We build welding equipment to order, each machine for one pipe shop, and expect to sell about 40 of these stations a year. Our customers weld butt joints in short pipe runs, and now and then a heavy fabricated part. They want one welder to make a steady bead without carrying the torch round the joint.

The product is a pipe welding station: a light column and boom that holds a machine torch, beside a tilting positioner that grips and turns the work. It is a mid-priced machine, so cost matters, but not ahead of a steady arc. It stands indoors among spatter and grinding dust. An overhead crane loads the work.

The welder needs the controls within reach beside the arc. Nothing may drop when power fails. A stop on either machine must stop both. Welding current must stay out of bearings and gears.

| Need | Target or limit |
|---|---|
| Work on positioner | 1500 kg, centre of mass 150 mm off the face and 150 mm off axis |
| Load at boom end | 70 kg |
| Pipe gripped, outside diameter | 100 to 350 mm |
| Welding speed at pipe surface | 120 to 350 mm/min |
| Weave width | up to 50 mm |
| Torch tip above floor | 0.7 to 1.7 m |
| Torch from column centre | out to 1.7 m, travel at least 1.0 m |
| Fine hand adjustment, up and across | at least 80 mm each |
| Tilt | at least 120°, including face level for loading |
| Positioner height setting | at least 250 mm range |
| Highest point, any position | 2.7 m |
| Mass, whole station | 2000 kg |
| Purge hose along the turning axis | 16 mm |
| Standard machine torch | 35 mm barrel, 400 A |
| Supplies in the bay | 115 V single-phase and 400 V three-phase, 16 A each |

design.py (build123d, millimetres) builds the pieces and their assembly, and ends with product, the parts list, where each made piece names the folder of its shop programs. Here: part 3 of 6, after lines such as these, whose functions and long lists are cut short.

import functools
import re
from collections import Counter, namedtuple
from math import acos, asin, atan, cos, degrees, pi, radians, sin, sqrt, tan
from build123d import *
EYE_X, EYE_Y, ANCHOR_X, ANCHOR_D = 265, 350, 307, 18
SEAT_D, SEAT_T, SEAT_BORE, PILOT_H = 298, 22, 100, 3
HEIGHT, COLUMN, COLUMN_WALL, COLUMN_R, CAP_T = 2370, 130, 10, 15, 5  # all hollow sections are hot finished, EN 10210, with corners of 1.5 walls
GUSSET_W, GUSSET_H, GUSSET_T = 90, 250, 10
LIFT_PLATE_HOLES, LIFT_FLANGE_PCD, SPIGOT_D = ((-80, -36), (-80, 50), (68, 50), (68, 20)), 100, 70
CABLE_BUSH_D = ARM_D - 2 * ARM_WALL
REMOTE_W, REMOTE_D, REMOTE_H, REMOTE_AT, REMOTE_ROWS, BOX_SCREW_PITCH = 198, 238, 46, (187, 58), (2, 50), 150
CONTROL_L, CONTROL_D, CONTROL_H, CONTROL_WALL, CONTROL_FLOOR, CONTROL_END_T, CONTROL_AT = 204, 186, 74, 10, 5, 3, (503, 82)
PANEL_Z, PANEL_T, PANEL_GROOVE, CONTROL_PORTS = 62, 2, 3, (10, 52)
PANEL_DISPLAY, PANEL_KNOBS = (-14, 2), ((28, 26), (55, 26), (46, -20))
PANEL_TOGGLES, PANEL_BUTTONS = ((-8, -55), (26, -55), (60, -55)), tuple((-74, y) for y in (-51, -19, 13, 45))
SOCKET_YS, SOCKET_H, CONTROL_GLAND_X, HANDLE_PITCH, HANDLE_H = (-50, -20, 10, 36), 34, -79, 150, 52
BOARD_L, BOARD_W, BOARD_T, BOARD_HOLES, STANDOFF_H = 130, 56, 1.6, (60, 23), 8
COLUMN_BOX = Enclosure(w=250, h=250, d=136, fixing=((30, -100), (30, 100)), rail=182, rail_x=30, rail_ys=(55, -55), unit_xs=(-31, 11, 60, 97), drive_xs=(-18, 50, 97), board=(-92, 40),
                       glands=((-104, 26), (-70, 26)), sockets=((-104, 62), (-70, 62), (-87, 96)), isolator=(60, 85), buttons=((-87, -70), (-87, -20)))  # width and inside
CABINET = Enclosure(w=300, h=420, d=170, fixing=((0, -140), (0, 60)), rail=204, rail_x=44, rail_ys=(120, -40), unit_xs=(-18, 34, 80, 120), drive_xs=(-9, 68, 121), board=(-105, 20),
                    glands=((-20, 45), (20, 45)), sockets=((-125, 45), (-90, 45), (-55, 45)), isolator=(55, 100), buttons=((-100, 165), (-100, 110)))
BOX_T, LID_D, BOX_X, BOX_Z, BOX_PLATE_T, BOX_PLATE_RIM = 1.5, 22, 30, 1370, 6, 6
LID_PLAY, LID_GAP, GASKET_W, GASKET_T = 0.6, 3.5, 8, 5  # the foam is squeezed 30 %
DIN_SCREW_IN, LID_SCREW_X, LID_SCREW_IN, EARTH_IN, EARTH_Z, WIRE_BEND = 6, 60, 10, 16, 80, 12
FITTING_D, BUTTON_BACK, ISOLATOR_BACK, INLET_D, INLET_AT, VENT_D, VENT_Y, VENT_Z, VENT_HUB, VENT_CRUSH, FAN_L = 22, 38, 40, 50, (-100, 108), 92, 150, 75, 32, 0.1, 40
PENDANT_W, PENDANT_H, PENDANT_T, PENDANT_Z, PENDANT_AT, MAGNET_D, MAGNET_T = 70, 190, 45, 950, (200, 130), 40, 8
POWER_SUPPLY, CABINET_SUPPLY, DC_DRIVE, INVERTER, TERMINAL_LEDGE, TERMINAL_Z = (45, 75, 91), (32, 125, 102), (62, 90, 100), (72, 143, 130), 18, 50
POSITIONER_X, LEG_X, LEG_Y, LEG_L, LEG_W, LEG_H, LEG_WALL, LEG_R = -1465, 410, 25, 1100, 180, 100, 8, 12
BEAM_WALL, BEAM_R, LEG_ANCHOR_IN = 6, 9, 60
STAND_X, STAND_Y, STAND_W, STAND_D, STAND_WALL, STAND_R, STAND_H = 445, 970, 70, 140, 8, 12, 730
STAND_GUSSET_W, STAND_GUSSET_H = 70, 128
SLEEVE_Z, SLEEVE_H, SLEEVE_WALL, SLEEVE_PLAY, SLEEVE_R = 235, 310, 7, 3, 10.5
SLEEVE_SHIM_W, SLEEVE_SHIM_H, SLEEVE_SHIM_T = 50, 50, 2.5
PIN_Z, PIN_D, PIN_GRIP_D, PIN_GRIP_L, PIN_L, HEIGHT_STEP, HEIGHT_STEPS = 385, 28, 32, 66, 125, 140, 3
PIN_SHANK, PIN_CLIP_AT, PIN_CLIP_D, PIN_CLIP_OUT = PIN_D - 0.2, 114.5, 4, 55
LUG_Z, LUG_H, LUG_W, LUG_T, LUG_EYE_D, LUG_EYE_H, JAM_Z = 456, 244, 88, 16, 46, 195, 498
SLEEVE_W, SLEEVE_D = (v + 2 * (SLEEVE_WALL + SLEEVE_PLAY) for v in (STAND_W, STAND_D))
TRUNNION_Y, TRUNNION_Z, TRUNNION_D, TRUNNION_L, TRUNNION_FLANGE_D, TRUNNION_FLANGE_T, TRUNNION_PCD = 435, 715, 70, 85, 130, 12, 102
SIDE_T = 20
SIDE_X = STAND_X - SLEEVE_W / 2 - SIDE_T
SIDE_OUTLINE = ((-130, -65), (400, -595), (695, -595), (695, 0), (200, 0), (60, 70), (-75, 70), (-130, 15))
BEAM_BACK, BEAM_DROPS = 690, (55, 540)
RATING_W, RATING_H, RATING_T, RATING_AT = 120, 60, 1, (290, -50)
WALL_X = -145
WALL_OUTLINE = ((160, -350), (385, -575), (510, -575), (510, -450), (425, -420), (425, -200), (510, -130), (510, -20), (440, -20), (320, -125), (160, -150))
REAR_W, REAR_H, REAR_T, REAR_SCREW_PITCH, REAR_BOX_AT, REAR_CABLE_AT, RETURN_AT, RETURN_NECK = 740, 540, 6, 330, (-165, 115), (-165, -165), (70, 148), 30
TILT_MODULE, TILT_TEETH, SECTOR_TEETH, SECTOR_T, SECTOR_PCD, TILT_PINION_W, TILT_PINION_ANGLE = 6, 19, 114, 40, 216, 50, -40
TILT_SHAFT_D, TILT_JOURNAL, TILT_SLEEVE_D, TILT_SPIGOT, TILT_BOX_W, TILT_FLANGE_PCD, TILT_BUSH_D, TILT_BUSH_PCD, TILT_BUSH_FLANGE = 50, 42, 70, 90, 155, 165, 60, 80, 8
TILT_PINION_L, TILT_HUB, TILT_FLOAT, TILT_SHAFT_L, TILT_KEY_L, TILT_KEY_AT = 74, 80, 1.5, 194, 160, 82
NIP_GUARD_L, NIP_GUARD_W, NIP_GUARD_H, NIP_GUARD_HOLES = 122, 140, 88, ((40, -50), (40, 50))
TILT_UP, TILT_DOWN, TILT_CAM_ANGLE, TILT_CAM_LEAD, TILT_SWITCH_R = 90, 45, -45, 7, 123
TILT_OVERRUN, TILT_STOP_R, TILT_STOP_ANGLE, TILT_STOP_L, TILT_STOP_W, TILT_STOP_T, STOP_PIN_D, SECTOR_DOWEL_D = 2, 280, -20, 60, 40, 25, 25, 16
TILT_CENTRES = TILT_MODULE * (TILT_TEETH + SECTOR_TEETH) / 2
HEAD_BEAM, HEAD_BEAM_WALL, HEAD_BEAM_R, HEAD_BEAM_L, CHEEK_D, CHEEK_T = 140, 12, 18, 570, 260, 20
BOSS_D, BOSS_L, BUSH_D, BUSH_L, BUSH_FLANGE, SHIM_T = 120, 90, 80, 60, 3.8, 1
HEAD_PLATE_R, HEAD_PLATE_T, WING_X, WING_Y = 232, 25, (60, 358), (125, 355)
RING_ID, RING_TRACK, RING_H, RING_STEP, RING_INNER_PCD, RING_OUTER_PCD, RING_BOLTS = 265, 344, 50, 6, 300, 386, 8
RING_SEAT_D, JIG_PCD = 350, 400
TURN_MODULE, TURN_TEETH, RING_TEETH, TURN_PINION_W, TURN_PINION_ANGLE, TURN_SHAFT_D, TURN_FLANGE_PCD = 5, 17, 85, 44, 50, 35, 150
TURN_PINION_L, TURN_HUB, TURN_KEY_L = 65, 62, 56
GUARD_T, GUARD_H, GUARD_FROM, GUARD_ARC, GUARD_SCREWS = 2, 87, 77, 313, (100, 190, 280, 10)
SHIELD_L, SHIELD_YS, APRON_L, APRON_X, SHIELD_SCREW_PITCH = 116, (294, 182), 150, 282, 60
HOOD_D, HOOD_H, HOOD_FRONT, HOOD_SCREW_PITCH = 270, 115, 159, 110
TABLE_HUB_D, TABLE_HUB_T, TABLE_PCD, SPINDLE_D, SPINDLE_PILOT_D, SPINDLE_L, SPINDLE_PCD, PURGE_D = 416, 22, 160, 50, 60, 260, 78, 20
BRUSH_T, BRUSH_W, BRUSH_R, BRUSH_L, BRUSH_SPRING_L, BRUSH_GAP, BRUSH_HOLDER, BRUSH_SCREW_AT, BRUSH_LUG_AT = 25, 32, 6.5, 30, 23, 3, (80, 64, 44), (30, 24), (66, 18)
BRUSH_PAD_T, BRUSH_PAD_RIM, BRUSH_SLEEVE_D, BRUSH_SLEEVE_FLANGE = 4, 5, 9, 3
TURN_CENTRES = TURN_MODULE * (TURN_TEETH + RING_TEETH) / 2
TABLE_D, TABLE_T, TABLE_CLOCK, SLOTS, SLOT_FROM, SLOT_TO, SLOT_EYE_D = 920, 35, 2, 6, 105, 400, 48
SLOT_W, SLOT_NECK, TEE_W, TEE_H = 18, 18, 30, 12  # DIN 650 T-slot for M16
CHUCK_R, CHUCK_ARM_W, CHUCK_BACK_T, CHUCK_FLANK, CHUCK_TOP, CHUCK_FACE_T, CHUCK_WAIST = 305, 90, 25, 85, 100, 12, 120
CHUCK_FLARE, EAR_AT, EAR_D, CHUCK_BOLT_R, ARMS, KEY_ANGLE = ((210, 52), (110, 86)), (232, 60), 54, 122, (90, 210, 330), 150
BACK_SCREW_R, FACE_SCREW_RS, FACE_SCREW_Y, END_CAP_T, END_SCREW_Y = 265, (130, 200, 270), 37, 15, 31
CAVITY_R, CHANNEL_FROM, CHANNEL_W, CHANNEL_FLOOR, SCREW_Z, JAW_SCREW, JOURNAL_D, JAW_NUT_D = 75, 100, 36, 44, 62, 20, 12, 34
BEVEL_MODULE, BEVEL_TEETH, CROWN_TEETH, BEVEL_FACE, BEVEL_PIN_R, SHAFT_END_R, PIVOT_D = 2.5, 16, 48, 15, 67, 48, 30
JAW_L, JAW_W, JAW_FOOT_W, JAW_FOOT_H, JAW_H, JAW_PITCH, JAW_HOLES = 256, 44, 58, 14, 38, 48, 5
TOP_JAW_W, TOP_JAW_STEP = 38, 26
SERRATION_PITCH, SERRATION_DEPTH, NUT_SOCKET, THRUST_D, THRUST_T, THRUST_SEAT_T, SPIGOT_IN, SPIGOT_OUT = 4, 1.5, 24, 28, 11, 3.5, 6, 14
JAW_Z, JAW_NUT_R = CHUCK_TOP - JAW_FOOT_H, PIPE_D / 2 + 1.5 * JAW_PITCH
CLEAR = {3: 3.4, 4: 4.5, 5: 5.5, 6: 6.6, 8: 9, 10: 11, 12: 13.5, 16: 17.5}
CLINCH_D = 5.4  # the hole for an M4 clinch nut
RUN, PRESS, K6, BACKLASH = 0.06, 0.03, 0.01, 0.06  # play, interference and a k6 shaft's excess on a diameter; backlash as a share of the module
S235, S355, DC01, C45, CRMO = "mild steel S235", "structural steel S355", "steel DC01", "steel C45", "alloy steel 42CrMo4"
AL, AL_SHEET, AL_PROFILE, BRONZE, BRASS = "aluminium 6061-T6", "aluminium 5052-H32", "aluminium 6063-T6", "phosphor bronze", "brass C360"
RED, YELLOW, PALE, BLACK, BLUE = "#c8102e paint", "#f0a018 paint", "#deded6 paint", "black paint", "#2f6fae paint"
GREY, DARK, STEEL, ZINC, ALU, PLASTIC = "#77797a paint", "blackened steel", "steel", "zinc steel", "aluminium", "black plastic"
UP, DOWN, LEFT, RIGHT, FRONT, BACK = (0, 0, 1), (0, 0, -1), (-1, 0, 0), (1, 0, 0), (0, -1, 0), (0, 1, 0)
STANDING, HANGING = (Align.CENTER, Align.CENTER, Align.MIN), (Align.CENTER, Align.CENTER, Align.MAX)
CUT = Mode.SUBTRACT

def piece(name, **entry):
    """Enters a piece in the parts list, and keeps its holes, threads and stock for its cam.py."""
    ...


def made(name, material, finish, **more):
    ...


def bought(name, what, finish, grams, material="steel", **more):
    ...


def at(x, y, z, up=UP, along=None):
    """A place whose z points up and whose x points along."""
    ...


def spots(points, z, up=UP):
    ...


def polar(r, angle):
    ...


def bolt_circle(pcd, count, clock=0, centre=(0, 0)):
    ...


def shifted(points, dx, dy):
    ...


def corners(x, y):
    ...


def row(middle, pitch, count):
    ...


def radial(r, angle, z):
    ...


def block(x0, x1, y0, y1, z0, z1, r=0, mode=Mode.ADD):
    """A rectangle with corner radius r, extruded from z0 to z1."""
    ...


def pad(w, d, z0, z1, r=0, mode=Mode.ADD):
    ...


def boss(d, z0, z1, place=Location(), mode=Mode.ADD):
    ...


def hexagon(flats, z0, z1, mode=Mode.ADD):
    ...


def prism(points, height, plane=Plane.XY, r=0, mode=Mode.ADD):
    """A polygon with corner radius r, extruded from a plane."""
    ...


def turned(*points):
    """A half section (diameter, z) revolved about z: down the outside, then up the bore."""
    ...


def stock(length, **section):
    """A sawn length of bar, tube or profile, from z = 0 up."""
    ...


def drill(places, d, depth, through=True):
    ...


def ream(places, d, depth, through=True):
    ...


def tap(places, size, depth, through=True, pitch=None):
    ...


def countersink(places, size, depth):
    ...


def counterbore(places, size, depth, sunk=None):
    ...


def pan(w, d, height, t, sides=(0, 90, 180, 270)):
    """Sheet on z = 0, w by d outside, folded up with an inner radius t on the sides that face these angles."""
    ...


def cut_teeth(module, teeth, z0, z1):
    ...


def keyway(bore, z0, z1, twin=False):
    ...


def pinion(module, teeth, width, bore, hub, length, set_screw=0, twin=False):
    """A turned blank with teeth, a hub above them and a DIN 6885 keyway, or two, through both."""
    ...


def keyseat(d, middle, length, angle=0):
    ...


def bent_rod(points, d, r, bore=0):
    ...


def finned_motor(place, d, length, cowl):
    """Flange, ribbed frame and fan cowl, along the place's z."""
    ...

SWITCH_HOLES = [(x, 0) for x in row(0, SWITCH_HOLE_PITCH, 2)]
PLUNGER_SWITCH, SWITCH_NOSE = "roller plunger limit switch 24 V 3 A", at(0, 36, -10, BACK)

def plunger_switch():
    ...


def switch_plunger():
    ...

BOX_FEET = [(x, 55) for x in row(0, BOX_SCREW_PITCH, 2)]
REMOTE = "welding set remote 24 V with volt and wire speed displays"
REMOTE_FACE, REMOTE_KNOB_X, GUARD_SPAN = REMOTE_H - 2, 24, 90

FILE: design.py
@bought("Remote bezel", REMOTE, "#8d9094 plastic", 60, "PC")
def make_remote_bezel():
    with BuildPart() as bezel:
        block(-90, 90, -62, 100, -2, 4, 10)
        block(-80, 80, -52, 90, -2, 4, 5, CUT)
    return bezel.part


@bought("Remote keypad", REMOTE, "#46546e plastic", 50, "PC")
def make_remote_keypad():
    with BuildPart() as keypad:
        block(-80, 80, -52, 90, -2, 0, 5)
        drill(spots([(REMOTE_KNOB_X, y) for y in REMOTE_ROWS], 0), 7, 2)
    return keypad.part


@bought("Remote display", REMOTE, "#e0303a plastic", 10, "PC")
def make_remote_display():
    with BuildPart() as display:
        pad(52, 36, 0, 2, 2)
    return display.part


@bought("Remote key", REMOTE, "#d5dde6 plastic", 1, "PC")
def make_remote_key():
    with BuildPart() as button:
        pad(18, 14, 0, 2, 3)
    return button.part


@bought("Remote knob", REMOTE, ALU, 25, "aluminium")
def make_remote_knob():
    with BuildPart() as knob:
        turned((0, 24), (30, 24), (33, 22), (35, 1), (6, 1), (6, 15), (0, 15))
    return knob.part


@bought("Remote guard", REMOTE, "chrome", 35)
def make_remote_guard():
    with BuildPart() as guard:
        bent_rod([(side * GUARD_SPAN / 2, 0, z) for side, z in ((-1, -8), (-1, 32), (1, 32), (1, -8))], 6, 10)
    return guard.part


CONTROL_END_HOLES = [(side * (CONTROL_D - CONTROL_WALL) / 2, h) for side in (-1, 1) for h in CONTROL_PORTS]


@made("Control case", AL_PROFILE, ALU)
def make_control_case():
    """A fluted channel along z, with grooves for the panel."""
    out, inside = CONTROL_D / 2, CONTROL_D / 2 - CONTROL_WALL
    flutes = [p for h in (16, 24, 40, 60) for p in ((out, h - 1.5), (out - 1, h - 0.5), (out - 1, h + 0.5), (out, h + 1.5))]
    groove = [(inside, PANEL_Z + PANEL_T + 0.2), (inside + PANEL_GROOVE, PANEL_Z + PANEL_T + 0.2), (inside + PANEL_GROOVE, PANEL_Z), (inside, PANEL_Z)]
    half = [(out - 3, 0), (out, 3), *flutes, (out, CONTROL_H - 3), (out - 3, CONTROL_H), (inside, CONTROL_H), *groove, (inside, CONTROL_FLOOR)]
    under = lambda points: [at(y, 0, CONTROL_L / 2 + x, FRONT) for x, y in points]
    with BuildPart() as case:
        stock(CONTROL_L, type="polygon", outline=half + [(-x, y) for x, y in reversed(half)])
        tap(spots(CONTROL_END_HOLES, CONTROL_L) + spots(CONTROL_END_HOLES, 0, DOWN), 4, 10, False)
        tap(under(BOX_FEET), 5, CONTROL_FLOOR)
        tap(under(corners(*BOARD_HOLES)), 3, CONTROL_FLOOR)
        tap([at(-out, SOCKET_H, CONTROL_L / 2 + CONTROL_GLAND_X, LEFT)], 16, CONTROL_WALL, pitch=1.5)
        drill([at(out, HANDLE_H, z, RIGHT) for z in row(CONTROL_L / 2, HANDLE_PITCH, 2)], CLEAR[4], CONTROL_WALL)
    return case.part


def control_end():
    block(-CONTROL_D / 2, CONTROL_D / 2, 0, CONTROL_H, 0, CONTROL_END_T, 4)
    drill(spots(CONTROL_END_HOLES, CONTROL_END_T), CLEAR[4], CONTROL_END_T)


@made("Control end", AL_SHEET, GREY)
def make_control_end():
    with BuildPart() as end:
        control_end()
    return end.part


@made("Socket end", AL_SHEET, GREY)
def make_socket_end():
    with BuildPart() as end:
        control_end()
        drill(spots([(y, SOCKET_H) for y in SOCKET_YS], CONTROL_END_T), 12.2, CONTROL_END_T)
    return end.part


DISPLAY_HOLES = [(0, -35), (0, 35)]


@made("Control panel", AL_SHEET, "#5c5f63 paint")
def make_control_panel():
    x, y = PANEL_DISPLAY
    with BuildPart() as panel:
        pad(CONTROL_L - 0.2, CONTROL_D - 2 * (CONTROL_WALL - PANEL_GROOVE) - 0.4, 0, PANEL_T)
        block(x - 9, x + 9, y - 28, y + 28, 0, PANEL_T, 1, CUT)
        drill(spots(PANEL_KNOBS + PANEL_TOGGLES + PANEL_BUTTONS, PANEL_T), 8.2, PANEL_T)
        drill(spots(shifted(DISPLAY_HOLES, x, y), PANEL_T), CLEAR[3], PANEL_T)
    return panel.part


@bought("Weave display", "LED bar display module 5 V, I2C", "#e8306a plastic", 15, "PC")
def make_weave_display():
    with BuildPart() as display:
        pad(24, 80, -6, 0, 2)
        pad(17.6, 55.6, 0, PANEL_T + 1, 1)
        tap(spots(DISPLAY_HOLES, 0), 3, 6)
    return display.part


@bought("Control handle", "bow handle 150, M4", "chrome", 110)
def make_control_handle():
    half = HANDLE_PITCH / 2
    with BuildPart() as handle:
        bent_rod([(-half, 0, 0), (-half, 0, 38), (half, 0, 38), (half, 0, 0)], 10, 12)
        tap(spots([(-half, 0), (half, 0)], 0, DOWN), 4, 10, False)
    return handle.part


def bare_board():
    pad(BOARD_L, BOARD_W, 0, BOARD_T)
    drill(spots(corners(*BOARD_HOLES), BOARD_T), 3.2, BOARD_T)


@made("Weave board", "FR4", "green plastic")
def make_weave_board():
    with BuildPart() as board:
        bare_board()
    return board.part


@made("Relay board", "FR4", "green plastic")
def make_relay_board():
    with BuildPart() as board:
        bare_board()
    return board.part


# ---------------------------------------------------------------- electrical boxes, one on each machine

def din_holes(e):
    return [(x, y) for y in e.rail_ys for x in row(e.rail_x, e.rail - 2 * DIN_SCREW_IN, 2)]


def board_holes(e):
    return shifted(corners(*BOARD_HOLES[::-1]), *e.board)


def board_place(e):
    return Location((*e.board, BOX_T + STANDOFF_H), 90)


def underneath(e, points):
    return [at(x, -e.h / 2, z, FRONT) for x, z in points]


def box_glands(e):
    return underneath(e, e.glands)


def box_fittings(e):
    """Three sockets underneath and the isolator in the side; then stop and reset button in the lid. All take the 22 mm hole of IEC 60947."""
    return [*underneath(e, e.sockets), at(-e.w / 2, *e.isolator, LEFT), *spots(e.buttons, e.d + LID_GAP + BOX_T)]


CABINET_INLET, = underneath(CABINET, [INLET_AT])
FAN, AIR_OUTLET = at(-CABINET.w / 2, VENT_Y, VENT_Z, LEFT), at(CABINET.w / 2, -VENT_Y, VENT_Z, RIGHT)


def earth_studs(e):
    """One in the box's top, one in its lid."""
    return [at(e.w / 2 - EARTH_IN, e.h / 2, EARTH_Z, FRONT), at(e.w / 2 - EARTH_IN, e.h / 2 - 4 * EARTH_IN, e.d + LID_GAP + BOX_T, DOWN)]


def lid_screws(e):
    return [Rot(0, 0, a) * at(side * LID_SCREW_X, e.h / 2, e.d - LID_SCREW_IN, BACK) for a in (0, 180) for side in (-1, 1)]


def lid_place(e):
    return at(0, 0, e.d + LID_GAP + BOX_T, DOWN)


def back_plate(e):
    pad(e.w + 2 * BOX_PLATE_RIM, e.h + 2 * BOX_PLATE_RIM, -BOX_PLATE_T, 0, 5)
    countersink(spots(e.fixing, 0), 6, BOX_PLATE_T)
    tap(spots(din_holes(e), 0), 5, BOX_PLATE_T)
    tap(spots(board_holes(e), 0), 3, BOX_PLATE_T)


def enclosure(e):
    pan(e.w, e.h, e.d, BOX_T)
    drill(spots(din_holes(e), BOX_T), CLEAR[5], BOX_T)
    drill(spots(board_holes(e), BOX_T), CLEAR[3], BOX_T)
    drill(box_glands(e), 16.2, BOX_T)
    drill(box_fittings(e)[:4], FITTING_D + 0.3, BOX_T)
    drill(lid_screws(e), CLINCH_D, BOX_T)
    drill([earth_studs(e)[0] * at(0, 0, 0, DOWN)], 5, BOX_T)


def enclosure_lid(e):
    own, lip = lid_place(e).inverse(), BOX_T + LID_PLAY
    pan(e.w + 2 * lip, e.h + 2 * lip, LID_D, BOX_T)
    drill([own * spot * Pos(0, 0, lip) for spot in lid_screws(e)], CLEAR[4], BOX_T)
    drill(own * box_fittings(e)[4:], FITTING_D + 0.3, BOX_T)
    drill([own * earth_studs(e)[1] * Pos(0, 0, BOX_T)], 5, BOX_T)


def lid_gasket(e):
    pad(e.w, e.h, 0, GASKET_T, 1)
    pad(e.w - 2 * GASKET_W, e.h - 2 * GASKET_W, 0, GASKET_T, 3, CUT)


@made("Box plate", S235, BLACK)
def make_box_plate():
    with BuildPart() as plate:
        back_plate(COLUMN_BOX)
    return plate.part


@made("Box", DC01, PALE)
def make_box():
    """Closed, with welded corners: its drives only run for moments, and their mean 25 W warm it by 17 K."""
    with BuildPart() as box:
        enclosure(COLUMN_BOX)
    return box.part


@made("Box lid", DC01, PALE)
def make_box_lid():
    with BuildPart() as lid:
        enclosure_lid(COLUMN_BOX)
    return lid.part


@made("Box gasket", "foam", "black rubber")
def make_box_gasket():
    with BuildPart() as gasket:
        lid_gasket(COLUMN_BOX)
    return gasket.part


@made("Cabinet plate", S235, BLACK)
def make_cabinet_plate():
    with BuildPart() as plate:
        back_plate(CABINET)
    return plate.part


@made("Cabinet", DC01, PALE)
def make_cabinet():
    with BuildPart() as cabinet:
        enclosure(CABINET)
        drill([CABINET_INLET], INLET_D + 0.5, BOX_T)
        drill([FAN, AIR_OUTLET], VENT_D, BOX_T)
    return cabinet.part


@made("Cabinet lid", DC01, PALE)
def make_cabinet_lid():
    with BuildPart() as lid:
        enclosure_lid(CABINET)
    return lid.part


@made("Cabinet gasket", "foam", "black rubber")
def make_cabinet_gasket():
    with BuildPart() as gasket:
        lid_gasket(CABINET)
    return gasket.part


def air_filter(name, what, grams, length):
    """A louvred cover over a filter mat; its ribbed neck is pushed into the wall."""
    @bought(name, f"{what}, IP54, push-in, for a {VENT_D} hole", "grey plastic", grams, "ABS")
    def make():
        with BuildPart() as unit:
            pad(105, 105, 0, 10, 5)
            boss(VENT_D + VENT_CRUSH, -length, 0)
            for x in row(0, 12, 7):
                block(x - 3, x + 3, -44, 44, 6, 10, mode=CUT)
            with BuildSketch(Plane.XY.offset(-length)):
                Circle(VENT_D / 2 - 3)
                Circle(VENT_HUB / 2, mode=CUT)
            extrude(amount=length + 7, mode=CUT)
        return unit.part
    return make()


@bought("Pendant", "hold-to-run pendant 24 V with speed dial, emergency stop 2 NC and 6 m spiral lead", "#f0c018 plastic", 650, "PA6")
def make_pendant():
    with BuildPart() as pendant:
        pad(PENDANT_W, PENDANT_H, 1, PENDANT_T, 10)
        boss(MAGNET_D + 0.1, 0, MAGNET_T, mode=CUT)
        boss(22, 0, 14, Pos(0, 65, PENDANT_T))
        boss(40, 14, 24, Pos(0, 65, PENDANT_T))  # emergency stop
        boss(22, 0, 16, Pos(0, 20, PENDANT_T))  # speed
        for x, y in shifted(corners(16, 16), 0, -45):
            boss(22, 0, 5, Pos(x, y, PENDANT_T))  # both ways of two axes
    return pendant.part


def clinch_nut(name):
    @piece(name, bought="CLINCH M4")
    def make():
        with BuildPart() as clinch:
            turned((4, 2), (7.9, 2), (7.9, 0), (CLINCH_D, 0), (CLINCH_D, -0.9), (4, -0.9))
        return clinch.part
    return make()


@bought("Gland nut", "gland lock nut M16x1.5", PLASTIC, 2, "PA6")
def make_gland_nut():
    with BuildPart() as lock:
        hexagon(22, -5, 0)
        tap([Location()], 16, 5, pitch=1.5)
    return lock.part


def din_rail(name, e):
    half = [(13.5, 0), (13.5, 6.5), (17.5, 6.5), (17.5, 7.5), (12.5, 7.5), (12.5, 1)]

    @bought(name, f"top hat rail EN 60715 35 x 7.5, {e.rail} long", ZINC, e.rail // 3)
    def make():
        with BuildPart() as rail:
            prism(half + [(-y, z) for y, z in reversed(half)], e.rail, Plane.YZ.offset(-e.rail / 2))
            drill([Pos(x - e.rail_x, 0, 1) for x, _ in din_holes(e)[:2]], CLEAR[5], 1)
        return rail.part
    return make()


def din_terminals(size, side):
    """Where wires enter a unit's upper (1) or lower (-1) face."""
    width, height, depth = size
    return [at(x, side * height / 2, min(TERMINAL_Z, depth - TERMINAL_LEDGE - 8), (0, side, 0)) for x in row(0, 10, int(width // 11))]


def din_module(name, what, finish, grams, size):
    """A unit whose spring clip grips the 35 mm rail."""
    width, height, depth = size

    @bought(name, what + ", with DIN rail clip", finish, grams, "PA6")
    def make():
        with BuildPart() as module:
            pad(width, height, 3, depth - TERMINAL_LEDGE)
            pad(width, 45, depth - TERMINAL_LEDGE, depth)
            pad(width, 28, 3, 7.5, mode=CUT)
            pad(width, 35, 6.5, 7.5, mode=CUT)
            for side in (-1, 1):
                drill(din_terminals(size, side), 5, 5, False)
                drill([Pos(entry.position.X, side * (height / 2 - 8), depth - TERMINAL_LEDGE) for entry in din_terminals(size, side)], 5, 3, False)  # their screws
        return module.part
    return make()


# ---------------------------------------------------------------- positioner frame and body

def both_walls(width, heights):
    return [at(side * width / 2, 0, z, way) for z in heights for side, way in ((1, RIGHT), (-1, LEFT))]


@made("Leg", S355, RED, inside="#2a1a1c paint")
def make_leg():
    with BuildPart() as leg:
        stock(LEG_L, type="box", w=LEG_W, h=LEG_H, wall=LEG_WALL, r=LEG_R)
        drill([at(0, LEG_H / 2, z, BACK) for z in (LEG_ANCHOR_IN, LEG_L - LEG_ANCHOR_IN)], ANCHOR_D, LEG_WALL)  # floor anchors, reached through the open ends
    return leg.part


@made("Cross member", S355, RED)
def make_cross_member():
    with BuildPart() as member:
        stock(2 * LEG_X - LEG_W, type="box", w=LEG_W, h=LEG_H, wall=BEAM_WALL, r=BEAM_R)
        drill([at(LEG_W / 2, 0, LEG_H, RIGHT)], 6, BEAM_WALL)  # vent
    return member.part


@made("Stand", S355, RED)
def make_stand():
    with BuildPart() as stand:
        stock(STAND_H, type="box", w=STAND_W, h=STAND_D, wall=STAND_WALL, r=STAND_R)
        drill([at(STAND_W / 2, 0, PIN_Z - LEG_H + k * HEIGHT_STEP, RIGHT) for k in range(HEIGHT_STEPS)], PIN_D, STAND_W)
    return stand.part


@made("Stand cap", S235, RED)
def make_stand_cap():
    with BuildPart() as cap:
        pad(STAND_W - STAND_WALL, STAND_D - STAND_WALL, 0, CAP_T, STAND_R - STAND_WALL / 2)
    return cap.part


@made("Stand gusset", S235, RED)
def make_stand_gusset():
    with BuildPart() as gusset:
        prism([(0, 0), (STAND_GUSSET_W, 0), (STAND_GUSSET_W, GUSSET_T), (GUSSET_T, STAND_GUSSET_H), (0, STAND_GUSSET_H)], GUSSET_T)
    return gusset.part


@made("Sleeve", S355, RED)
def make_sleeve():
    with BuildPart() as sleeve:
        stock(SLEEVE_H, type="box", w=SLEEVE_W, h=SLEEVE_D, wall=SLEEVE_WALL, r=SLEEVE_R)
        drill([at(SLEEVE_W / 2, 0, PIN_Z - SLEEVE_Z, RIGHT)], PIN_D, SLEEVE_W)
        drill([at(0, -SLEEVE_D / 2, JAM_Z - SLEEVE_Z, FRONT)], 20, SLEEVE_WALL)
    return sleeve.part


@made("Sleeve shim", S235, RED)
def make_sleeve_shim():
    """Tacked into the sleeve's mouths where the overhung load bears; its thickness is chosen to the measured stand."""
    with BuildPart() as shim:
        pad(SLEEVE_SHIM_W, SLEEVE_SHIM_H, 0, SLEEVE_SHIM_T, 3)
    return shim.part

@made("Lifting lug", S355, RED)
def make_lifting_lug():
    with BuildPart() as lug:
        block(-LUG_W / 2, LUG_W / 2, 0, LUG_H, 0, LUG_T)
        fillet(lug.edges().filter_by(Axis.Z).group_by(Axis.Y)[-1], 36)
        boss(LUG_EYE_D, 0, LUG_T, Pos(0, LUG_EYE_H), CUT)
        tap([Pos(0, JAM_Z - LUG_Z, LUG_T)], 16, LUG_T)
    return lug.part


@made("Height pin", CRMO, ZINC)
def make_height_pin():
    with BuildPart() as pin:
        turned((0, PIN_L), (PIN_SHANK - 6, PIN_L), (PIN_SHANK, PIN_L - 8), (PIN_SHANK, 0), (PIN_GRIP_D, 0), (PIN_GRIP_D, 2 - PIN_GRIP_L), (PIN_GRIP_D - 4, -PIN_GRIP_L), (0, -PIN_GRIP_L))
        drill([at(0, PIN_SHANK / 2, PIN_CLIP_AT, BACK)], CLEAR[PIN_CLIP_D], PIN_SHANK)
    return pin.part


@bought("Height pin clip", "R-clip 4 x 80 for a 28 pin", ZINC, 18, "spring steel", flexible=True)
def make_height_pin_clip():
    """Its straight leg goes through the pin behind the side plate, and its belly springs over the pin's side."""
    belly, neck, loop = (PIN_SHANK + PIN_CLIP_D) / sqrt(2), 9, 18
    with BuildPart() as clip:
        bent_rod([(x, y, 0) for x, y in ((0, -33), (0, 45), (loop, 45), (loop, 30), (neck, belly - neck), (belly, 0), (neck, neck - belly), (loop, -33))], PIN_CLIP_D, 7)
    return clip.part


TILT_PINION_AT = polar(TILT_CENTRES, TILT_PINION_ANGLE)
NIP_GUARD = Location((*TILT_PINION_AT, SIDE_T), TILT_PINION_ANGLE) * Pos((NIP_GUARD_W - NIP_GUARD_L) / 2, 0)
TRUNNION_HOLES = bolt_circle(TRUNNION_PCD, 4, 45)
TILT_BUSH_HOLES = bolt_circle(TILT_BUSH_PCD, 3, 90)
TILT_FLANGE_HOLES = bolt_circle(TILT_FLANGE_PCD, 6, 30)
TILT_SWITCHES = [Rot(0, 0, TILT_CAM_ANGLE + a) * Pos(TILT_SWITCH_R, 0, 0) * Rot(0, 0, 90) for a in (TILT_DOWN + TILT_CAM_LEAD, -TILT_UP - TILT_CAM_LEAD)]
REAR_HOLES = [(x, y) for x in row(0, REAR_SCREW_PITCH, 3) for y in row(0, BEAM_DROPS[1] - BEAM_DROPS[0], 2)]


def side_plate():
    prism(SIDE_OUTLINE, SIDE_T, r=15)
    ream([Pos(0, 0, SIDE_T)], TRUNNION_D, SIDE_T)
    tap(spots(TRUNNION_HOLES, SIDE_T), 10, SIDE_T)
    drill([Pos(STAND_Y - TRUNNION_Y, PIN_Z - TRUNNION_Z, SIDE_T)], PIN_D + 4, SIDE_T)


@made("Left side plate", S355, RED)
def make_left_side_plate():
    with BuildPart() as plate:
        side_plate()
        ream([Pos(*TILT_PINION_AT, SIDE_T)], TILT_BUSH_D, SIDE_T)
        tap(spots(shifted(TILT_BUSH_HOLES, *TILT_PINION_AT), SIDE_T), 8, SIDE_T)
        drill(NIP_GUARD * spots(NIP_GUARD_HOLES, 0), CLEAR[4], SIDE_T)
    return plate.part


@made("Right side plate", S355, RED)
def make_right_side_plate():
    with BuildPart() as plate:
        side_plate()
        tap([switch * spot for switch in TILT_SWITCHES for spot in spots(SWITCH_HOLES, SIDE_T)], 5, SIDE_T)
    return plate.part


@made("Body beam", S355, RED)
def make_body_beam():
    with BuildPart() as beam:
        stock(2 * SIDE_X, type="box", w=LEG_W, h=LEG_H, wall=BEAM_WALL, r=BEAM_R)
        tap([at(LEG_W / 2, 0, z, RIGHT) for z in row(SIDE_X, REAR_SCREW_PITCH, 3)], 6, BEAM_WALL)
    return beam.part


@made("Drive wall", S355, RED)
def make_drive_wall():
    with BuildPart() as wall:
        prism(WALL_OUTLINE, SIDE_T)
        ream([Pos(*TILT_PINION_AT, SIDE_T)], TILT_SPIGOT, SIDE_T)
        drill(spots(shifted(TILT_FLANGE_HOLES, *TILT_PINION_AT), SIDE_T), CLEAR[12], SIDE_T)
    return wall.part


@made("Rear plate", S235, RED)
def make_rear_plate():
    with BuildPart() as plate:
        pad(REAR_W, REAR_H, 0, REAR_T, 10)
        drill([Pos(*REAR_CABLE_AT, REAR_T)], CABLE_BUSH_D, REAR_T)
        drill([Pos(*RETURN_AT, REAR_T)], RETURN_NECK + 0.5, REAR_T)
        drill(spots(REAR_HOLES, REAR_T), 7.5, REAR_T)
        tap(spots(shifted(CABINET.fixing, *REAR_BOX_AT), REAR_T), 6, REAR_T)
    return plate.part


@bought("Chuck rating plate", "self-adhesive aluminium plate 120 x 60 x 1, printed: key 100 N m; pipe from 100: 400 N m, 300 kg; from 140: 500 N m, 400 kg", ALU, 19, "aluminium")
def make_chuck_rating_plate():
    with BuildPart() as plate:
        pad(RATING_W, RATING_H, 0, RATING_T, 3)
    return plate.part


TILT_UNIT = "double worm geared motor 1.1 kW 400 V 2.7 A, 1400 rpm, 600:1, size 125, 1400 N m, with 24 V spring brake"


@bought("Tilt gearmotor", TILT_UNIT, "#4a4d52 paint", 62000, "cast iron")
def make_tilt_gearmotor():
    with BuildPart() as case:
        turned((TILT_SLEEVE_D + RUN, 4), (TILT_SPIGOT - 1, 4), (TILT_SPIGOT - RUN, 3), (TILT_SPIGOT - RUN, 0), (200, 0), (200, -22), (240, -22), (250, -30), (250, -135), (240, -143),
               (130, -143), (125, -150), (TILT_SLEEVE_D + RUN, -150))
        boss(100, -80, 150, at(0, -125, -82, RIGHT))  # main worm
        block(150, 260, -180, -15, -125, -40, 14)  # first worm stage
        finned_motor(Pos(215, -60, -40), 165, 350, 130)
        block(175, 255, 10, 55, 20, 110, 6)  # terminal box
        tap(spots(TILT_FLANGE_HOLES, 0), 12, 24, False)
    return case.part


@bought("Tilt output", TILT_UNIT, STEEL, 2300)
def make_tilt_output():
    with BuildPart() as sleeve:
        turned((TILT_SHAFT_D, 4), (TILT_SLEEVE_D, 4), (TILT_SLEEVE_D, -150), (TILT_HUB - 2, -150), (TILT_HUB - 2, -TILT_BOX_W), (TILT_SHAFT_D, -TILT_BOX_W))
        keyway(TILT_SHAFT_D, -TILT_BOX_W, 4, twin=True)
    return sleeve.part


@made("Tilt pinion", CRMO, DARK)
def make_tilt_pinion():
    with BuildPart() as gear:
        pinion(TILT_MODULE, TILT_TEETH, TILT_PINION_W, TILT_SHAFT_D, TILT_HUB, TILT_PINION_L, twin=True)  # the rated load's 1100 N m presses the two keys with 95 MPa
    return gear.part


@made("Tilt pinion guard", DC01, RED)
def make_tilt_pinion_guard():
    """Open toward the sector only; its walls end 5 from the sector's teeth."""
    with BuildPart() as guard:
        pan(NIP_GUARD_L, NIP_GUARD_W, NIP_GUARD_H, GUARD_T, (0, 90, 270))
        drill([Pos((NIP_GUARD_L - NIP_GUARD_W) / 2, 0, GUARD_T)], TILT_BUSH_D, GUARD_T)
        drill(spots(NIP_GUARD_HOLES, GUARD_T), CLINCH_D, GUARD_T)
    return guard.part


TILT_COLLAR = SIDE_X + WALL_X - TILT_BOX_W - TILT_PINION_L - TILT_FLOAT


@made("Tilt shaft", CRMO, STEEL)
def make_tilt_shaft():
    """z = 0 is the collar's face behind the pinion."""
    seat, journal, end = TILT_SHAFT_D - 0.02, TILT_JOURNAL - RUN, -TILT_COLLAR - SIDE_T - TILT_BUSH_FLANGE
    with BuildPart() as shaft:
        turned((0, TILT_SHAFT_L), (seat - 2, TILT_SHAFT_L), (seat, TILT_SHAFT_L - 1), (seat, 0), (58, 0), (58, -TILT_COLLAR), (journal, -TILT_COLLAR), (journal, end + 1), (journal - 2, end), (0, end))
        for angle in (0, 180):
            keyseat(TILT_SHAFT_D, TILT_KEY_AT, TILT_KEY_L, angle)
        tap([Pos(0, 0, TILT_SHAFT_L)], 16, 30, False)  # a bolt draws it into the hollow output
    return shaft.part


@made("Tilt bush", BRONZE, "bronze")
def make_tilt_bush():
    seat = TILT_BUSH_D - 0.02
    with BuildPart() as bush:
        turned((TILT_JOURNAL + 1, SIDE_T), (seat - 2, SIDE_T), (seat, SIDE_T - 1), (seat, 0), (100, 0), (100, 1 - TILT_BUSH_FLANGE), (98, -TILT_BUSH_FLANGE), (TILT_JOURNAL, -TILT_BUSH_FLANGE), (TILT_JOURNAL, SIDE_T - 0.5))
        drill(spots(TILT_BUSH_HOLES, -TILT_BUSH_FLANGE, DOWN), CLEAR[8], TILT_BUSH_FLANGE)
    return bush.part


@made("Trunnion", CRMO, RED)
def make_trunnion():
    pin = TRUNNION_D - RUN
    with BuildPart() as trunnion:
        turned((0, TRUNNION_L), (pin - 3, TRUNNION_L), (pin, TRUNNION_L - 3), (pin, 0), (TRUNNION_FLANGE_D, 0), (TRUNNION_FLANGE_D, 2 - TRUNNION_FLANGE_T), (TRUNNION_FLANGE_D - 4, -TRUNNION_FLANGE_T), (0, -TRUNNION_FLANGE_T))
        drill(spots(TRUNNION_HOLES, -TRUNNION_FLANGE_T, DOWN), CLEAR[10], TRUNNION_FLANGE_T)
        drill([at(0, 0, -TRUNNION_FLANGE_T, DOWN)], 5, 50, False)  # grease way
        drill([at(TRUNNION_D / 2, 0, 35, RIGHT)], 4, TRUNNION_D / 2, False)
        tap([at(0, 0, -TRUNNION_FLANGE_T, DOWN)], 6, 9, False)
    return trunnion.part


@made("Tilt stop", S355, RED)
def make_tilt_stop():
    """The sector's two pins meet it just past the limit switches."""
    with BuildPart() as stop:
        stock(TILT_STOP_T, type="rect", w=TILT_STOP_L, h=TILT_STOP_W)
    return stop.part


@bought("Tilt switch", PLUNGER_SWITCH, GREY, 120, "zinc")
def make_tilt_switch():
    with BuildPart() as switch:
        plunger_switch()
    return switch.part


@bought("Tilt switch plunger", PLUNGER_SWITCH, STEEL, 20)
def make_tilt_switch_plunger():
    with BuildPart() as plunger:
        switch_plunger()
    return plunger.part


# ---------------------------------------------------------------- tilt head

SECTOR_HOLES, SECTOR_DOWELS = bolt_circle(SECTOR_PCD, 6), bolt_circle(SECTOR_PCD, 3, 30)  # the dowels carry the peak's 88 kN at 146 MPa
STOP_PIN_LEAD = TILT_OVERRUN + degrees(asin((TILT_STOP_W + STOP_PIN_D) / 2 / TILT_STOP_R))
STOP_PINS = [polar(TILT_STOP_R, TILT_STOP_ANGLE + a) for a in (-TILT_DOWN - STOP_PIN_LEAD, TILT_UP + STOP_PIN_LEAD)]
TURN_PINION_AT = polar(TURN_CENTRES, TURN_PINION_ANGLE)
TURN_FLANGE_HOLES = [polar(TURN_FLANGE_PCD / 2, a) for a in row(TURN_PINION_ANGLE, 45, 5)]  # five of the flange's eight lie clear of the slewing ring
RING_INNER_HOLES, RING_OUTER_HOLES = (bolt_circle(pcd, RING_BOLTS, 180 / RING_BOLTS) for pcd in (RING_INNER_PCD, RING_OUTER_PCD))
GUARD_HOLES = [radial(HEAD_PLATE_R, a, HEAD_PLATE_T / 2) for a in GUARD_SCREWS]
JIG_HOLES = bolt_circle(JIG_PCD, 4, 25)
HOOD_W, HOOD_X = WING_X[1] - WING_X[0] + GUARD_T, (sum(WING_X) + GUARD_T) / 2
HOOD_HOLES = [at(x, WING_Y[1], HEAD_PLATE_T / 2, BACK) for x in row(HOOD_X, HOOD_SCREW_PITCH, 3)]
SHIELDS, APRON = [at(x, y, 0, out) for x, y, out in zip(WING_X, SHIELD_YS, (LEFT, RIGHT))], at(APRON_X, WING_Y[0], 0, FRONT)
SHIELD_SCREWS = [(x, HEAD_PLATE_T / 2) for x in row(0, SHIELD_SCREW_PITCH, 2)]
SHIELD_HOLES = [shield * spot for shield in (*SHIELDS, APRON) for spot in spots(SHIELD_SCREWS, 0)]
BRUSH_X, BRUSH_POCKET = SPINDLE_D / 2 + BRUSH_GAP, BRUSH_L + BRUSH_SPRING_L - BRUSH_GAP
BRUSH_HOLES = [(BRUSH_SCREW_AT[0], side * BRUSH_SCREW_AT[1]) for side in (-1, 1)]
TILT_CAM = radial(BOSS_D / 2, TILT_CAM_ANGLE, BOSS_L - 9)
TABLE_HOLES, SPINDLE_HOLES = bolt_circle(TABLE_PCD, SLOTS, 30), bolt_circle(SPINDLE_PCD, 3)


@made("Head beam", S355, RED)
def make_head_beam():
    """The tube lies along z with its back on +x."""
    with BuildPart() as beam:
        stock(HEAD_BEAM_L, type="box", w=HEAD_BEAM, h=HEAD_BEAM, wall=HEAD_BEAM_WALL, r=HEAD_BEAM_R)
        drill(both_walls(HEAD_BEAM, [HEAD_BEAM_L / 2]), SPINDLE_D + 4, HEAD_BEAM_WALL)
        tap([at(HEAD_BEAM / 2, y, HEAD_BEAM_L / 2 + side * (BRUSH_X + x), RIGHT) for x, y in BRUSH_HOLES for side in (-1, 1)], 6, HEAD_BEAM_WALL)
    return beam.part


@made("Head cheek", S355, RED)
def make_head_cheek():
    with BuildPart() as cheek:
        boss(CHEEK_D, 0, CHEEK_T)
        boss(BOSS_D + 0.2, 0, CHEEK_T, mode=CUT)
        tap(spots(SECTOR_HOLES, CHEEK_T), 16, CHEEK_T)
        ream(spots(SECTOR_DOWELS, CHEEK_T), SECTOR_DOWEL_D, CHEEK_T)
    return cheek.part


@made("Trunnion boss", S355, RED)
def make_trunnion_boss():
    with BuildPart() as hub:
        turned((BUSH_D + 2, BOSS_L), (BOSS_D - 2, BOSS_L), (BOSS_D, BOSS_L - 1), (BOSS_D, 4), (BOSS_D - 8, 0), (BUSH_D, 0), (BUSH_D, BOSS_L - 1))
        tap([TILT_CAM], 8, 13, False)
    return hub.part


@made("Trunnion bush", BRONZE, "bronze")
def make_trunnion_bush():
    seat, bore = BUSH_D + 3 * PRESS, TRUNNION_D + 4 * PRESS  # pressing closes the bore by nearly the interference
    with BuildPart() as bush:
        turned((bore, BUSH_L), (seat - 1, BUSH_L), (seat, BUSH_L - 2), (seat, 0), (100, 0), (100, -BUSH_FLANGE), (bore + 2, -BUSH_FLANGE), (bore, 1 - BUSH_FLANGE))
    return bush.part


def sector_blank():
    """Half a wheel, with straight edges that run onto the hub's circle."""
    tip, hub = TILT_MODULE * (SECTOR_TEETH / 2 + 1), CHEEK_D / 2
    touch = 90 + degrees(acos(hub / tip))
    with BuildSketch(mode=Mode.PRIVATE) as blank:
        with BuildLine():
            ThreePointArc((0, -tip), (tip, 0), (0, tip))
            Line((0, tip), polar(hub, touch))
            ThreePointArc(polar(hub, touch), (-hub, 0), polar(hub, -touch))
            Line(polar(hub, -touch), (0, -tip))
        make_face()
    return blank.sketch


@made("Sector", C45, "#7b746e steel")
def make_sector():
    with BuildPart() as sector:
        extrude(sector_blank(), SECTOR_T, dir=UP)
        cut_teeth(TILT_MODULE, SECTOR_TEETH, 0, SECTOR_T)
        boss(BOSS_D + 0.1, 0, SECTOR_T, mode=CUT)
        drill(spots(SECTOR_HOLES, SECTOR_T), CLEAR[16], SECTOR_T)
        ream(spots(SECTOR_DOWELS, SECTOR_T), SECTOR_DOWEL_D, SECTOR_T)
        ream(spots(STOP_PINS, SECTOR_T), STOP_PIN_D, SECTOR_T)
    return sector.part


@made("Head plate", S355, RED)
def make_head_plate():
    with BuildPart() as plate:
        boss(2 * HEAD_PLATE_R, 0, HEAD_PLATE_T)
        block(*WING_X, *WING_Y, 0, HEAD_PLATE_T, 10)
        boss(110, 0, HEAD_PLATE_T, mode=CUT)
        ream([Pos(*TURN_PINION_AT, HEAD_PLATE_T)], SPIGOT_D, HEAD_PLATE_T)
        countersink(spots(shifted(TURN_FLANGE_HOLES, *TURN_PINION_AT), HEAD_PLATE_T), 10, HEAD_PLATE_T)
        drill(spots(JIG_HOLES, HEAD_PLATE_T), CLEAR[8], HEAD_PLATE_T)
        with BuildSketch(Plane.XY.offset(HEAD_PLATE_T)):  # the ring's seat and pilot, milled on the welded head in one setting with the motor's register
            Circle(RING_SEAT_D / 2)
            Circle((RING_ID - 0.1) / 2, mode=CUT)
        extrude(amount=-PILOT_H, mode=CUT)
        tap(spots(RING_INNER_HOLES, HEAD_PLATE_T - PILOT_H), 12, HEAD_PLATE_T - PILOT_H)
        tap(GUARD_HOLES + HOOD_HOLES + SHIELD_HOLES, 5, 12, False)
    return plate.part


TABLE_RING = "sealed slewing bearing with outer gear, module 5, 85 teeth, 435 x 265 x 50"


@bought("Table inner ring", TABLE_RING, STEEL, 12500)
def make_table_inner_ring():
    top = RING_H - RING_STEP
    with BuildPart() as inner:
        turned((RING_ID, top), (RING_TRACK, top), (RING_TRACK, 32), (RING_TRACK + 14, 25), (RING_TRACK, 18), (RING_TRACK, 0), (RING_ID + 1, 0), (RING_ID, 0.5))
        counterbore(spots(RING_INNER_HOLES, top), 12, top)
    return inner.part


@bought("Table gear ring", TABLE_RING, STEEL, 15500)
def make_table_gear_ring():
    track, tip = RING_TRACK + RUN, TURN_MODULE * (RING_TEETH + 2)
    with BuildPart() as outer:
        turned((track, RING_H - 0.5), (track + 1, RING_H), (tip + 1, RING_H), (tip + 1, RING_STEP), (track, RING_STEP), (track, 18), (track + 14, 25), (track, 32))
        cut_teeth(TURN_MODULE, RING_TEETH, RING_STEP, RING_H)
        tap(spots(RING_OUTER_HOLES, RING_H), 12, RING_H - RING_STEP)
    return outer.part


TURN_UNIT = "helical worm geared motor 0.75 kW 400 V 1.9 A, 1400 rpm, 200:1, low backlash, with 24 V spring brake 10 N m and 24 V fan"


@bought("Rotation gearmotor", TURN_UNIT, BLUE, 30600, "aluminium")
def make_rotation_gearmotor():
    with BuildPart() as case:
        turned((0, 4), (SPIGOT_D - 1, 4), (SPIGOT_D - RUN, 3), (SPIGOT_D - RUN, 0), (176, 0), (176, -18), (120, -18), (120, -150), (112, -158), (0, -158))
        block(-103, 103, -103, 135, -150, -24, 28)
        block(-160, -103, -25, 130, -140, -34, 24)  # helical stage
        finned_motor(at(-160, 24, -87, LEFT), 156, 300, 150)  # brake and fan lie under the cowl
        block(-290, -210, -16, 64, -195, -150, 6)  # terminal box
        boss(45 + RUN, -140, 4, mode=CUT)
        tap(spots(bolt_circle(TURN_FLANGE_PCD, 8, TURN_PINION_ANGLE), 0), 10, 18)
    return case.part


TURN_SHAFT_L = HEAD_PLATE_T - PILOT_H + RING_H


@bought("Rotation output", TURN_UNIT, STEEL, 2400)
def make_rotation_output():
    shoulder, end = TURN_SHAFT_L - TURN_PINION_L, TURN_SHAFT_L - 0.5
    with BuildPart() as shaft:
        turned((0, end), (TURN_SHAFT_D - 1, end), (TURN_SHAFT_D + K6, end - 1), (TURN_SHAFT_D + K6, shoulder), (45, shoulder), (45, -140), (0, -140))
        keyseat(TURN_SHAFT_D, shoulder + TURN_PINION_L / 2, TURN_KEY_L)
        tap([Pos(0, 0, end)], 12, 28, False)  # DIN 332 centre hole
    return shaft.part


@made("Rotation pinion", CRMO, STEEL)
def make_rotation_pinion():
    with BuildPart() as gear:
        pinion(TURN_MODULE, TURN_TEETH, TURN_PINION_W, TURN_SHAFT_D, TURN_HUB, TURN_PINION_L)
    return gear.part


@made("Gear guard", DC01, RED)
def make_gear_guard():
    with BuildPart() as guard:
        with BuildSketch(Plane(Rot(0, 0, GUARD_FROM) * at(HEAD_PLATE_R, 0, 0, FRONT))):
            Rectangle(GUARD_T, GUARD_H, align=Align.MIN)
        revolve(axis=Axis.Z, revolution_arc=GUARD_ARC)
        drill([spot * Pos(0, 0, GUARD_T) for spot in GUARD_HOLES], 6, GUARD_T + 1)
    return guard.part


@made("Drive hood", DC01, RED)
def make_drive_hood():
    with BuildPart() as hood:
        pan(HOOD_W, HOOD_D, HOOD_H, GUARD_T, (0, 90, 270))
        drill([Pos(x, (HEAD_BEAM + HEAD_PLATE_T) / 2 - HOOD_FRONT + HOOD_D / 2, GUARD_T) for x in row(0, HOOD_SCREW_PITCH, 3)], 6, GUARD_T)
    return hood.part


def shield(length):
    """With guard and hood, three of these close the gap round the rotation pinion."""
    block(-length / 2, length / 2, 0, GUARD_H, 0, GUARD_T, 3)
    drill(spots(SHIELD_SCREWS, GUARD_T), 6, GUARD_T)


@made("Pinion shield", DC01, RED)
def make_pinion_shield():
    with BuildPart() as plate:
        shield(SHIELD_L)
    return plate.part


@made("Pinion apron", DC01, RED)
def make_pinion_apron():
    with BuildPart() as plate:
        shield(APRON_L)
    return plate.part


@made("Table hub", S355, STEEL)
def make_table_hub():
    with BuildPart() as hub:
        boss(TABLE_HUB_D, 0, TABLE_HUB_T)
        boss(RING_TRACK - 0.04, -PILOT_H, 0)  # pilot in the gear ring
        boss(SPINDLE_PILOT_D, -PILOT_H, TABLE_HUB_T, mode=CUT)
        counterbore(spots(RING_OUTER_HOLES, TABLE_HUB_T), 12, TABLE_HUB_T)
        tap(spots(TABLE_HOLES, TABLE_HUB_T), 16, TABLE_HUB_T + PILOT_H)
        tap(spots(SPINDLE_HOLES, TABLE_HUB_T), 8, TABLE_HUB_T + PILOT_H)
    return hub.part


@made("Earth spindle", BRASS, "brass")
def make_earth_spindle():
    """Centres the table on its hub, carries the welding current to the brushes, and lets a purge hose through."""
    pilot = SPINDLE_PILOT_D - RUN
    with BuildPart() as spindle:
        turned((PURGE_D, SPINDLE_L), (SPINDLE_D - 6, SPINDLE_L), (SPINDLE_D, SPINDLE_L - 6), (SPINDLE_D, 10), (96, 10), (96, 0), (pilot, 0), (pilot, -39), (pilot - 2, -40), (PURGE_D, -40))
        drill(spots(SPINDLE_HOLES, 0, DOWN), CLEAR[8], 10)
    return spindle.part


@made("Brush holder", BRASS, "brass")
def make_brush_holder():
    length, width, height = BRUSH_HOLDER
    with BuildPart() as holder:
        block(0, length, -width / 2, width / 2, 0, height)
        with BuildSketch(Plane(at(0, 0, height / 2, RIGHT))):
            RectangleRounded(BRUSH_T, BRUSH_W, BRUSH_R)
        extrude(amount=BRUSH_POCKET, mode=CUT)
        drill([at(length, 0, height / 2, RIGHT)], 11, length - BRUSH_POCKET)  # for the brush's braid
        drill(spots(BRUSH_HOLES, height), BRUSH_SLEEVE_D, height)
        tap([Pos(*BRUSH_LUG_AT, height)], 10, 18, False)
    return holder.part


@made("Brush pad", "phenolic laminate", "#c8622a plastic")
def make_brush_pad():
    """With the sleeves it insulates the holder from the head, so no welding current crosses bearing or gears."""
    length, width, _ = BRUSH_HOLDER
    with BuildPart() as sheet:
        block(0, length + BRUSH_PAD_RIM, -width / 2 - BRUSH_PAD_RIM, width / 2 + BRUSH_PAD_RIM, 0, BRUSH_PAD_T, 3)
        drill(spots(BRUSH_HOLES, BRUSH_PAD_T), CLEAR[6], BRUSH_PAD_T)
    return sheet.part


@bought("Brush sleeve", "insulating bolt sleeve with collar, M6 x 43, glass epoxy", "#c8622a plastic", 4, "phenolic laminate")
def make_brush_sleeve():
    shank, end = BRUSH_SLEEVE_D - 0.3, 1 - BRUSH_HOLDER[2]
    with BuildPart() as sleeve:
        turned((6.3, BRUSH_SLEEVE_FLANGE), (15, BRUSH_SLEEVE_FLANGE), (15, 0), (shank, 0), (shank, end), (6.3, end))
    return sleeve.part


@bought("Brush", "copper graphite brush 25 x 32 x 30 with braid, 200 A", "copper", 130, "copper")
def make_brush():
    with BuildPart() as brush:
        pad(BRUSH_T - 0.2, BRUSH_W - 0.2, -8, BRUSH_L, BRUSH_R)
        boss(SPINDLE_D + 0.02, -BRUSH_W, BRUSH_W, at(0, 0, -SPINDLE_D / 2, BACK), CUT)  # bedded to the spindle
    return brush.part


@made("Brush spring", "spring steel", STEEL)
def make_brush_spring():
    with BuildPart() as spring:
        stock(BRUSH_SPRING_L, type="tube", d=18, wall=1.6)
    return spring.part


# ---------------------------------------------------------------- table and chuck

CHUCK_BOLTS = bolt_circle(2 * CHUCK_BOLT_R, 3)
BACK_SCREWS = [polar(BACK_SCREW_R, a) for a in ARMS]
FACE_SCREWS = [Rot(0, 0, a) * Pos(r, side * FACE_SCREW_Y) for a in ARMS for r in FACE_SCREW_RS for side in (-1, 1)]
END_HOLES = [(-END_SCREW_Y, 0), (END_SCREW_Y, 0)]
CROWN_H = 14
SERRATION_YS, SERRATION_ZS = row(0, SERRATION_PITCH, 8), row(TOP_JAW_STEP, SERRATION_PITCH, 12)

# The ball handle runs the jaws up, and a wrench on the key's square tightens them. 100 N m x 0.7 / 3 is 23 N m a screw; on its ball thrust bearing
# that gives 13 kN, and 12 kN at each jaw. The serrations, at 0.4, hold 14 kN along the pipe (1500 kg at 45 degrees down pull with 10.4), 1000 N m about
# a 140 pipe and 2600 N m about a 400 one, and 1300 N m of overhang on the 140 pipe. The rating plate allows half of this at most; work that asks for more is bolted to the T-slots.


@made("Table", S355, "#9b9893 steel", inside="#2e2b28 steel")
def make_table():
    with BuildPart() as table:
        boss(TABLE_D, -TABLE_T, 0)
        boss(SPINDLE_PILOT_D, -TABLE_T, 0, mode=CUT)
        for width, top, depth in ((SLOT_W, 0, SLOT_NECK), (TEE_W, -SLOT_NECK, TEE_H)):
            with BuildSketch(Plane.XY.offset(top)):
                with PolarLocations((SLOT_FROM + SLOT_TO) / 2, SLOTS):
                    SlotCenterToCenter(SLOT_TO - SLOT_FROM, width)
            extrude(amount=-depth, mode=CUT)
        with PolarLocations(SLOT_TO, SLOTS):
            Cylinder(SLOT_EYE_D / 2, SLOT_NECK + TEE_H, align=HANGING, mode=CUT)
        counterbore(spots(TABLE_HOLES, 0), 16, TABLE_T)
    return table.part


@bought("T-nut", "T-slot nut DIN 508 M16 x 18", DARK, 70)
def make_t_nut():
    with BuildPart() as t_nut:
        pad(28, 28, -10, 0)
        pad(28, SLOT_W - 0.3, 0, 10)
        tap([Pos(0, 0, 10)], 16, 20)
    return t_nut.part


def chuck_outline():
    """Three arms that flare into a flat between each two."""
    points = []
    for a in ARMS:
        half = [(CHUCK_R, CHUCK_ARM_W / 2), *CHUCK_FLARE]
        arm = [(x, -y) for x, y in reversed(half)] + half
        points += [Vector(p).rotate(Axis.Z, a) for p in arm] + [Vector(CHUCK_WAIST, y).rotate(Axis.Z, a + 60) for y in (-26, 26)]
    with BuildSketch(mode=Mode.PRIVATE) as outline:
        Polygon(*points, align=None)
        fillet(outline.vertices().filter_by(lambda v: Vector(v).length < CHUCK_R), 40)
    return outline.sketch


def chuck_ways():
    """The raised Y on which the jaws run."""
    with BuildSketch(mode=Mode.PRIVATE) as ways:
        with PolarLocations(CHUCK_R / 2, 3, ARMS[0]):
            Rectangle(CHUCK_R, CHUCK_ARM_W)
        Circle(CAVITY_R + 10)
        fillet(ways.vertices().filter_by(lambda v: Vector(v).length < CHUCK_R and abs(v.Y) > 0.01), 60)
    return ways.sketch


@made("Chuck back", S355, RED)
def make_chuck_back():
    with BuildPart() as back:
        with BuildSketch():
            add(chuck_outline())
            with PolarLocations(EAR_AT[0], 3, ARMS[0]):
                SlotCenterToCenter(2 * EAR_AT[1], EAR_D, rotation=90)
        extrude(amount=CHUCK_BACK_T)
        ream([Pos(0, 0, CHUCK_BACK_T)], PIVOT_D - 2, CHUCK_BACK_T)
        boss(SPINDLE_PILOT_D, 0, SPIGOT_IN, mode=CUT)
        drill(spots(CHUCK_BOLTS, CHUCK_BACK_T), CLEAR[16], CHUCK_BACK_T)
        countersink(spots(BACK_SCREWS, 0, DOWN), 8, CHUCK_BACK_T)
    return back.part


@made("Chuck spigot", C45, STEEL)
def make_chuck_spigot():
    """Centres the chuck in the table's bore."""
    seat, pilot, bore = SPINDLE_PILOT_D + 2 * PRESS, SPINDLE_PILOT_D - RUN, 40
    with BuildPart() as spigot:
        turned((bore, SPIGOT_OUT), (pilot - 2, SPIGOT_OUT), (pilot, SPIGOT_OUT - 1), (pilot, 0), (seat, -0.5), (seat, 0.5 - SPIGOT_IN), (seat - 1, -SPIGOT_IN), (bore, -SPIGOT_IN))
    return spigot.part


@made("Chuck body", S355, RED)
def make_chuck_body():
    with BuildPart() as body:
        extrude(Pos(0, 0, CHUCK_BACK_T) * chuck_outline(), CHUCK_FLANK - CHUCK_BACK_T, dir=UP)
        extrude(Pos(0, 0, CHUCK_FLANK) * chuck_ways(), CHUCK_TOP - CHUCK_FLANK, dir=UP)
        boss(2 * CAVITY_R, 0, CHUCK_TOP, mode=CUT)
        for start, width, floor in ((0, JAW_FOOT_W, JAW_Z), (CHANNEL_FROM, CHANNEL_W, CHANNEL_FLOOR)):
            with BuildSketch(Plane.XY.offset(floor)):
                with PolarLocations(start + CHUCK_R, 3, ARMS[0]):
                    RectangleRounded(2 * CHUCK_R, width, 11)
            extrude(amount=CHUCK_TOP, mode=CUT)
        counterbore(spots(CHUCK_BOLTS, CHUCK_FLANK), 16, CHUCK_FLANK - CHUCK_BACK_T, 10)
        tap(spots(BACK_SCREWS, CHUCK_BACK_T, DOWN), 8, CHANNEL_FLOOR - CHUCK_BACK_T)
        tap([Pos(0, 0, CHUCK_TOP) * spot for spot in FACE_SCREWS], 6, 15, False)
        ream([radial(CHANNEL_FROM, a, SCREW_Z) for a in ARMS], JOURNAL_D, CHANNEL_FROM - CAVITY_R + 1)
        ream([radial(CHUCK_WAIST, KEY_ANGLE, SCREW_Z)], 18, CHUCK_WAIST - CAVITY_R + 1)
        tap([radial(CHUCK_R, a, SCREW_Z) * Pos(*p) for a in ARMS for p in END_HOLES], 8, 18, False)
    return body.part


@made("Chuck face", S355, "#5a5854 steel")
def make_chuck_face():
    with BuildPart() as face:
        with BuildSketch():
            add(chuck_ways())
            with PolarLocations(CHUCK_R + 40, 3, ARMS[0]):
                RectangleRounded(2 * CHUCK_R, JAW_W + 0.6, 4, mode=CUT)
            Circle(PURGE_D / 2, mode=CUT)
        extrude(amount=CHUCK_FACE_T)
        countersink([Pos(0, 0, CHUCK_FACE_T) * spot for spot in FACE_SCREWS], 6, CHUCK_FACE_T)
    return face.part


@made("Arm end cap", S355, DARK)
def make_arm_end_cap():
    """Takes the jaw screw's thrust."""
    with BuildPart() as cap:
        block(-CHUCK_ARM_W / 2, CHUCK_ARM_W / 2, -18, JAW_Z - SCREW_Z - 1, 0, END_CAP_T, 4)
        ream([Pos(0, 0, END_CAP_T)], JOURNAL_D, END_CAP_T)
        countersink(spots(END_HOLES, END_CAP_T), 8, END_CAP_T)
    return cap.part
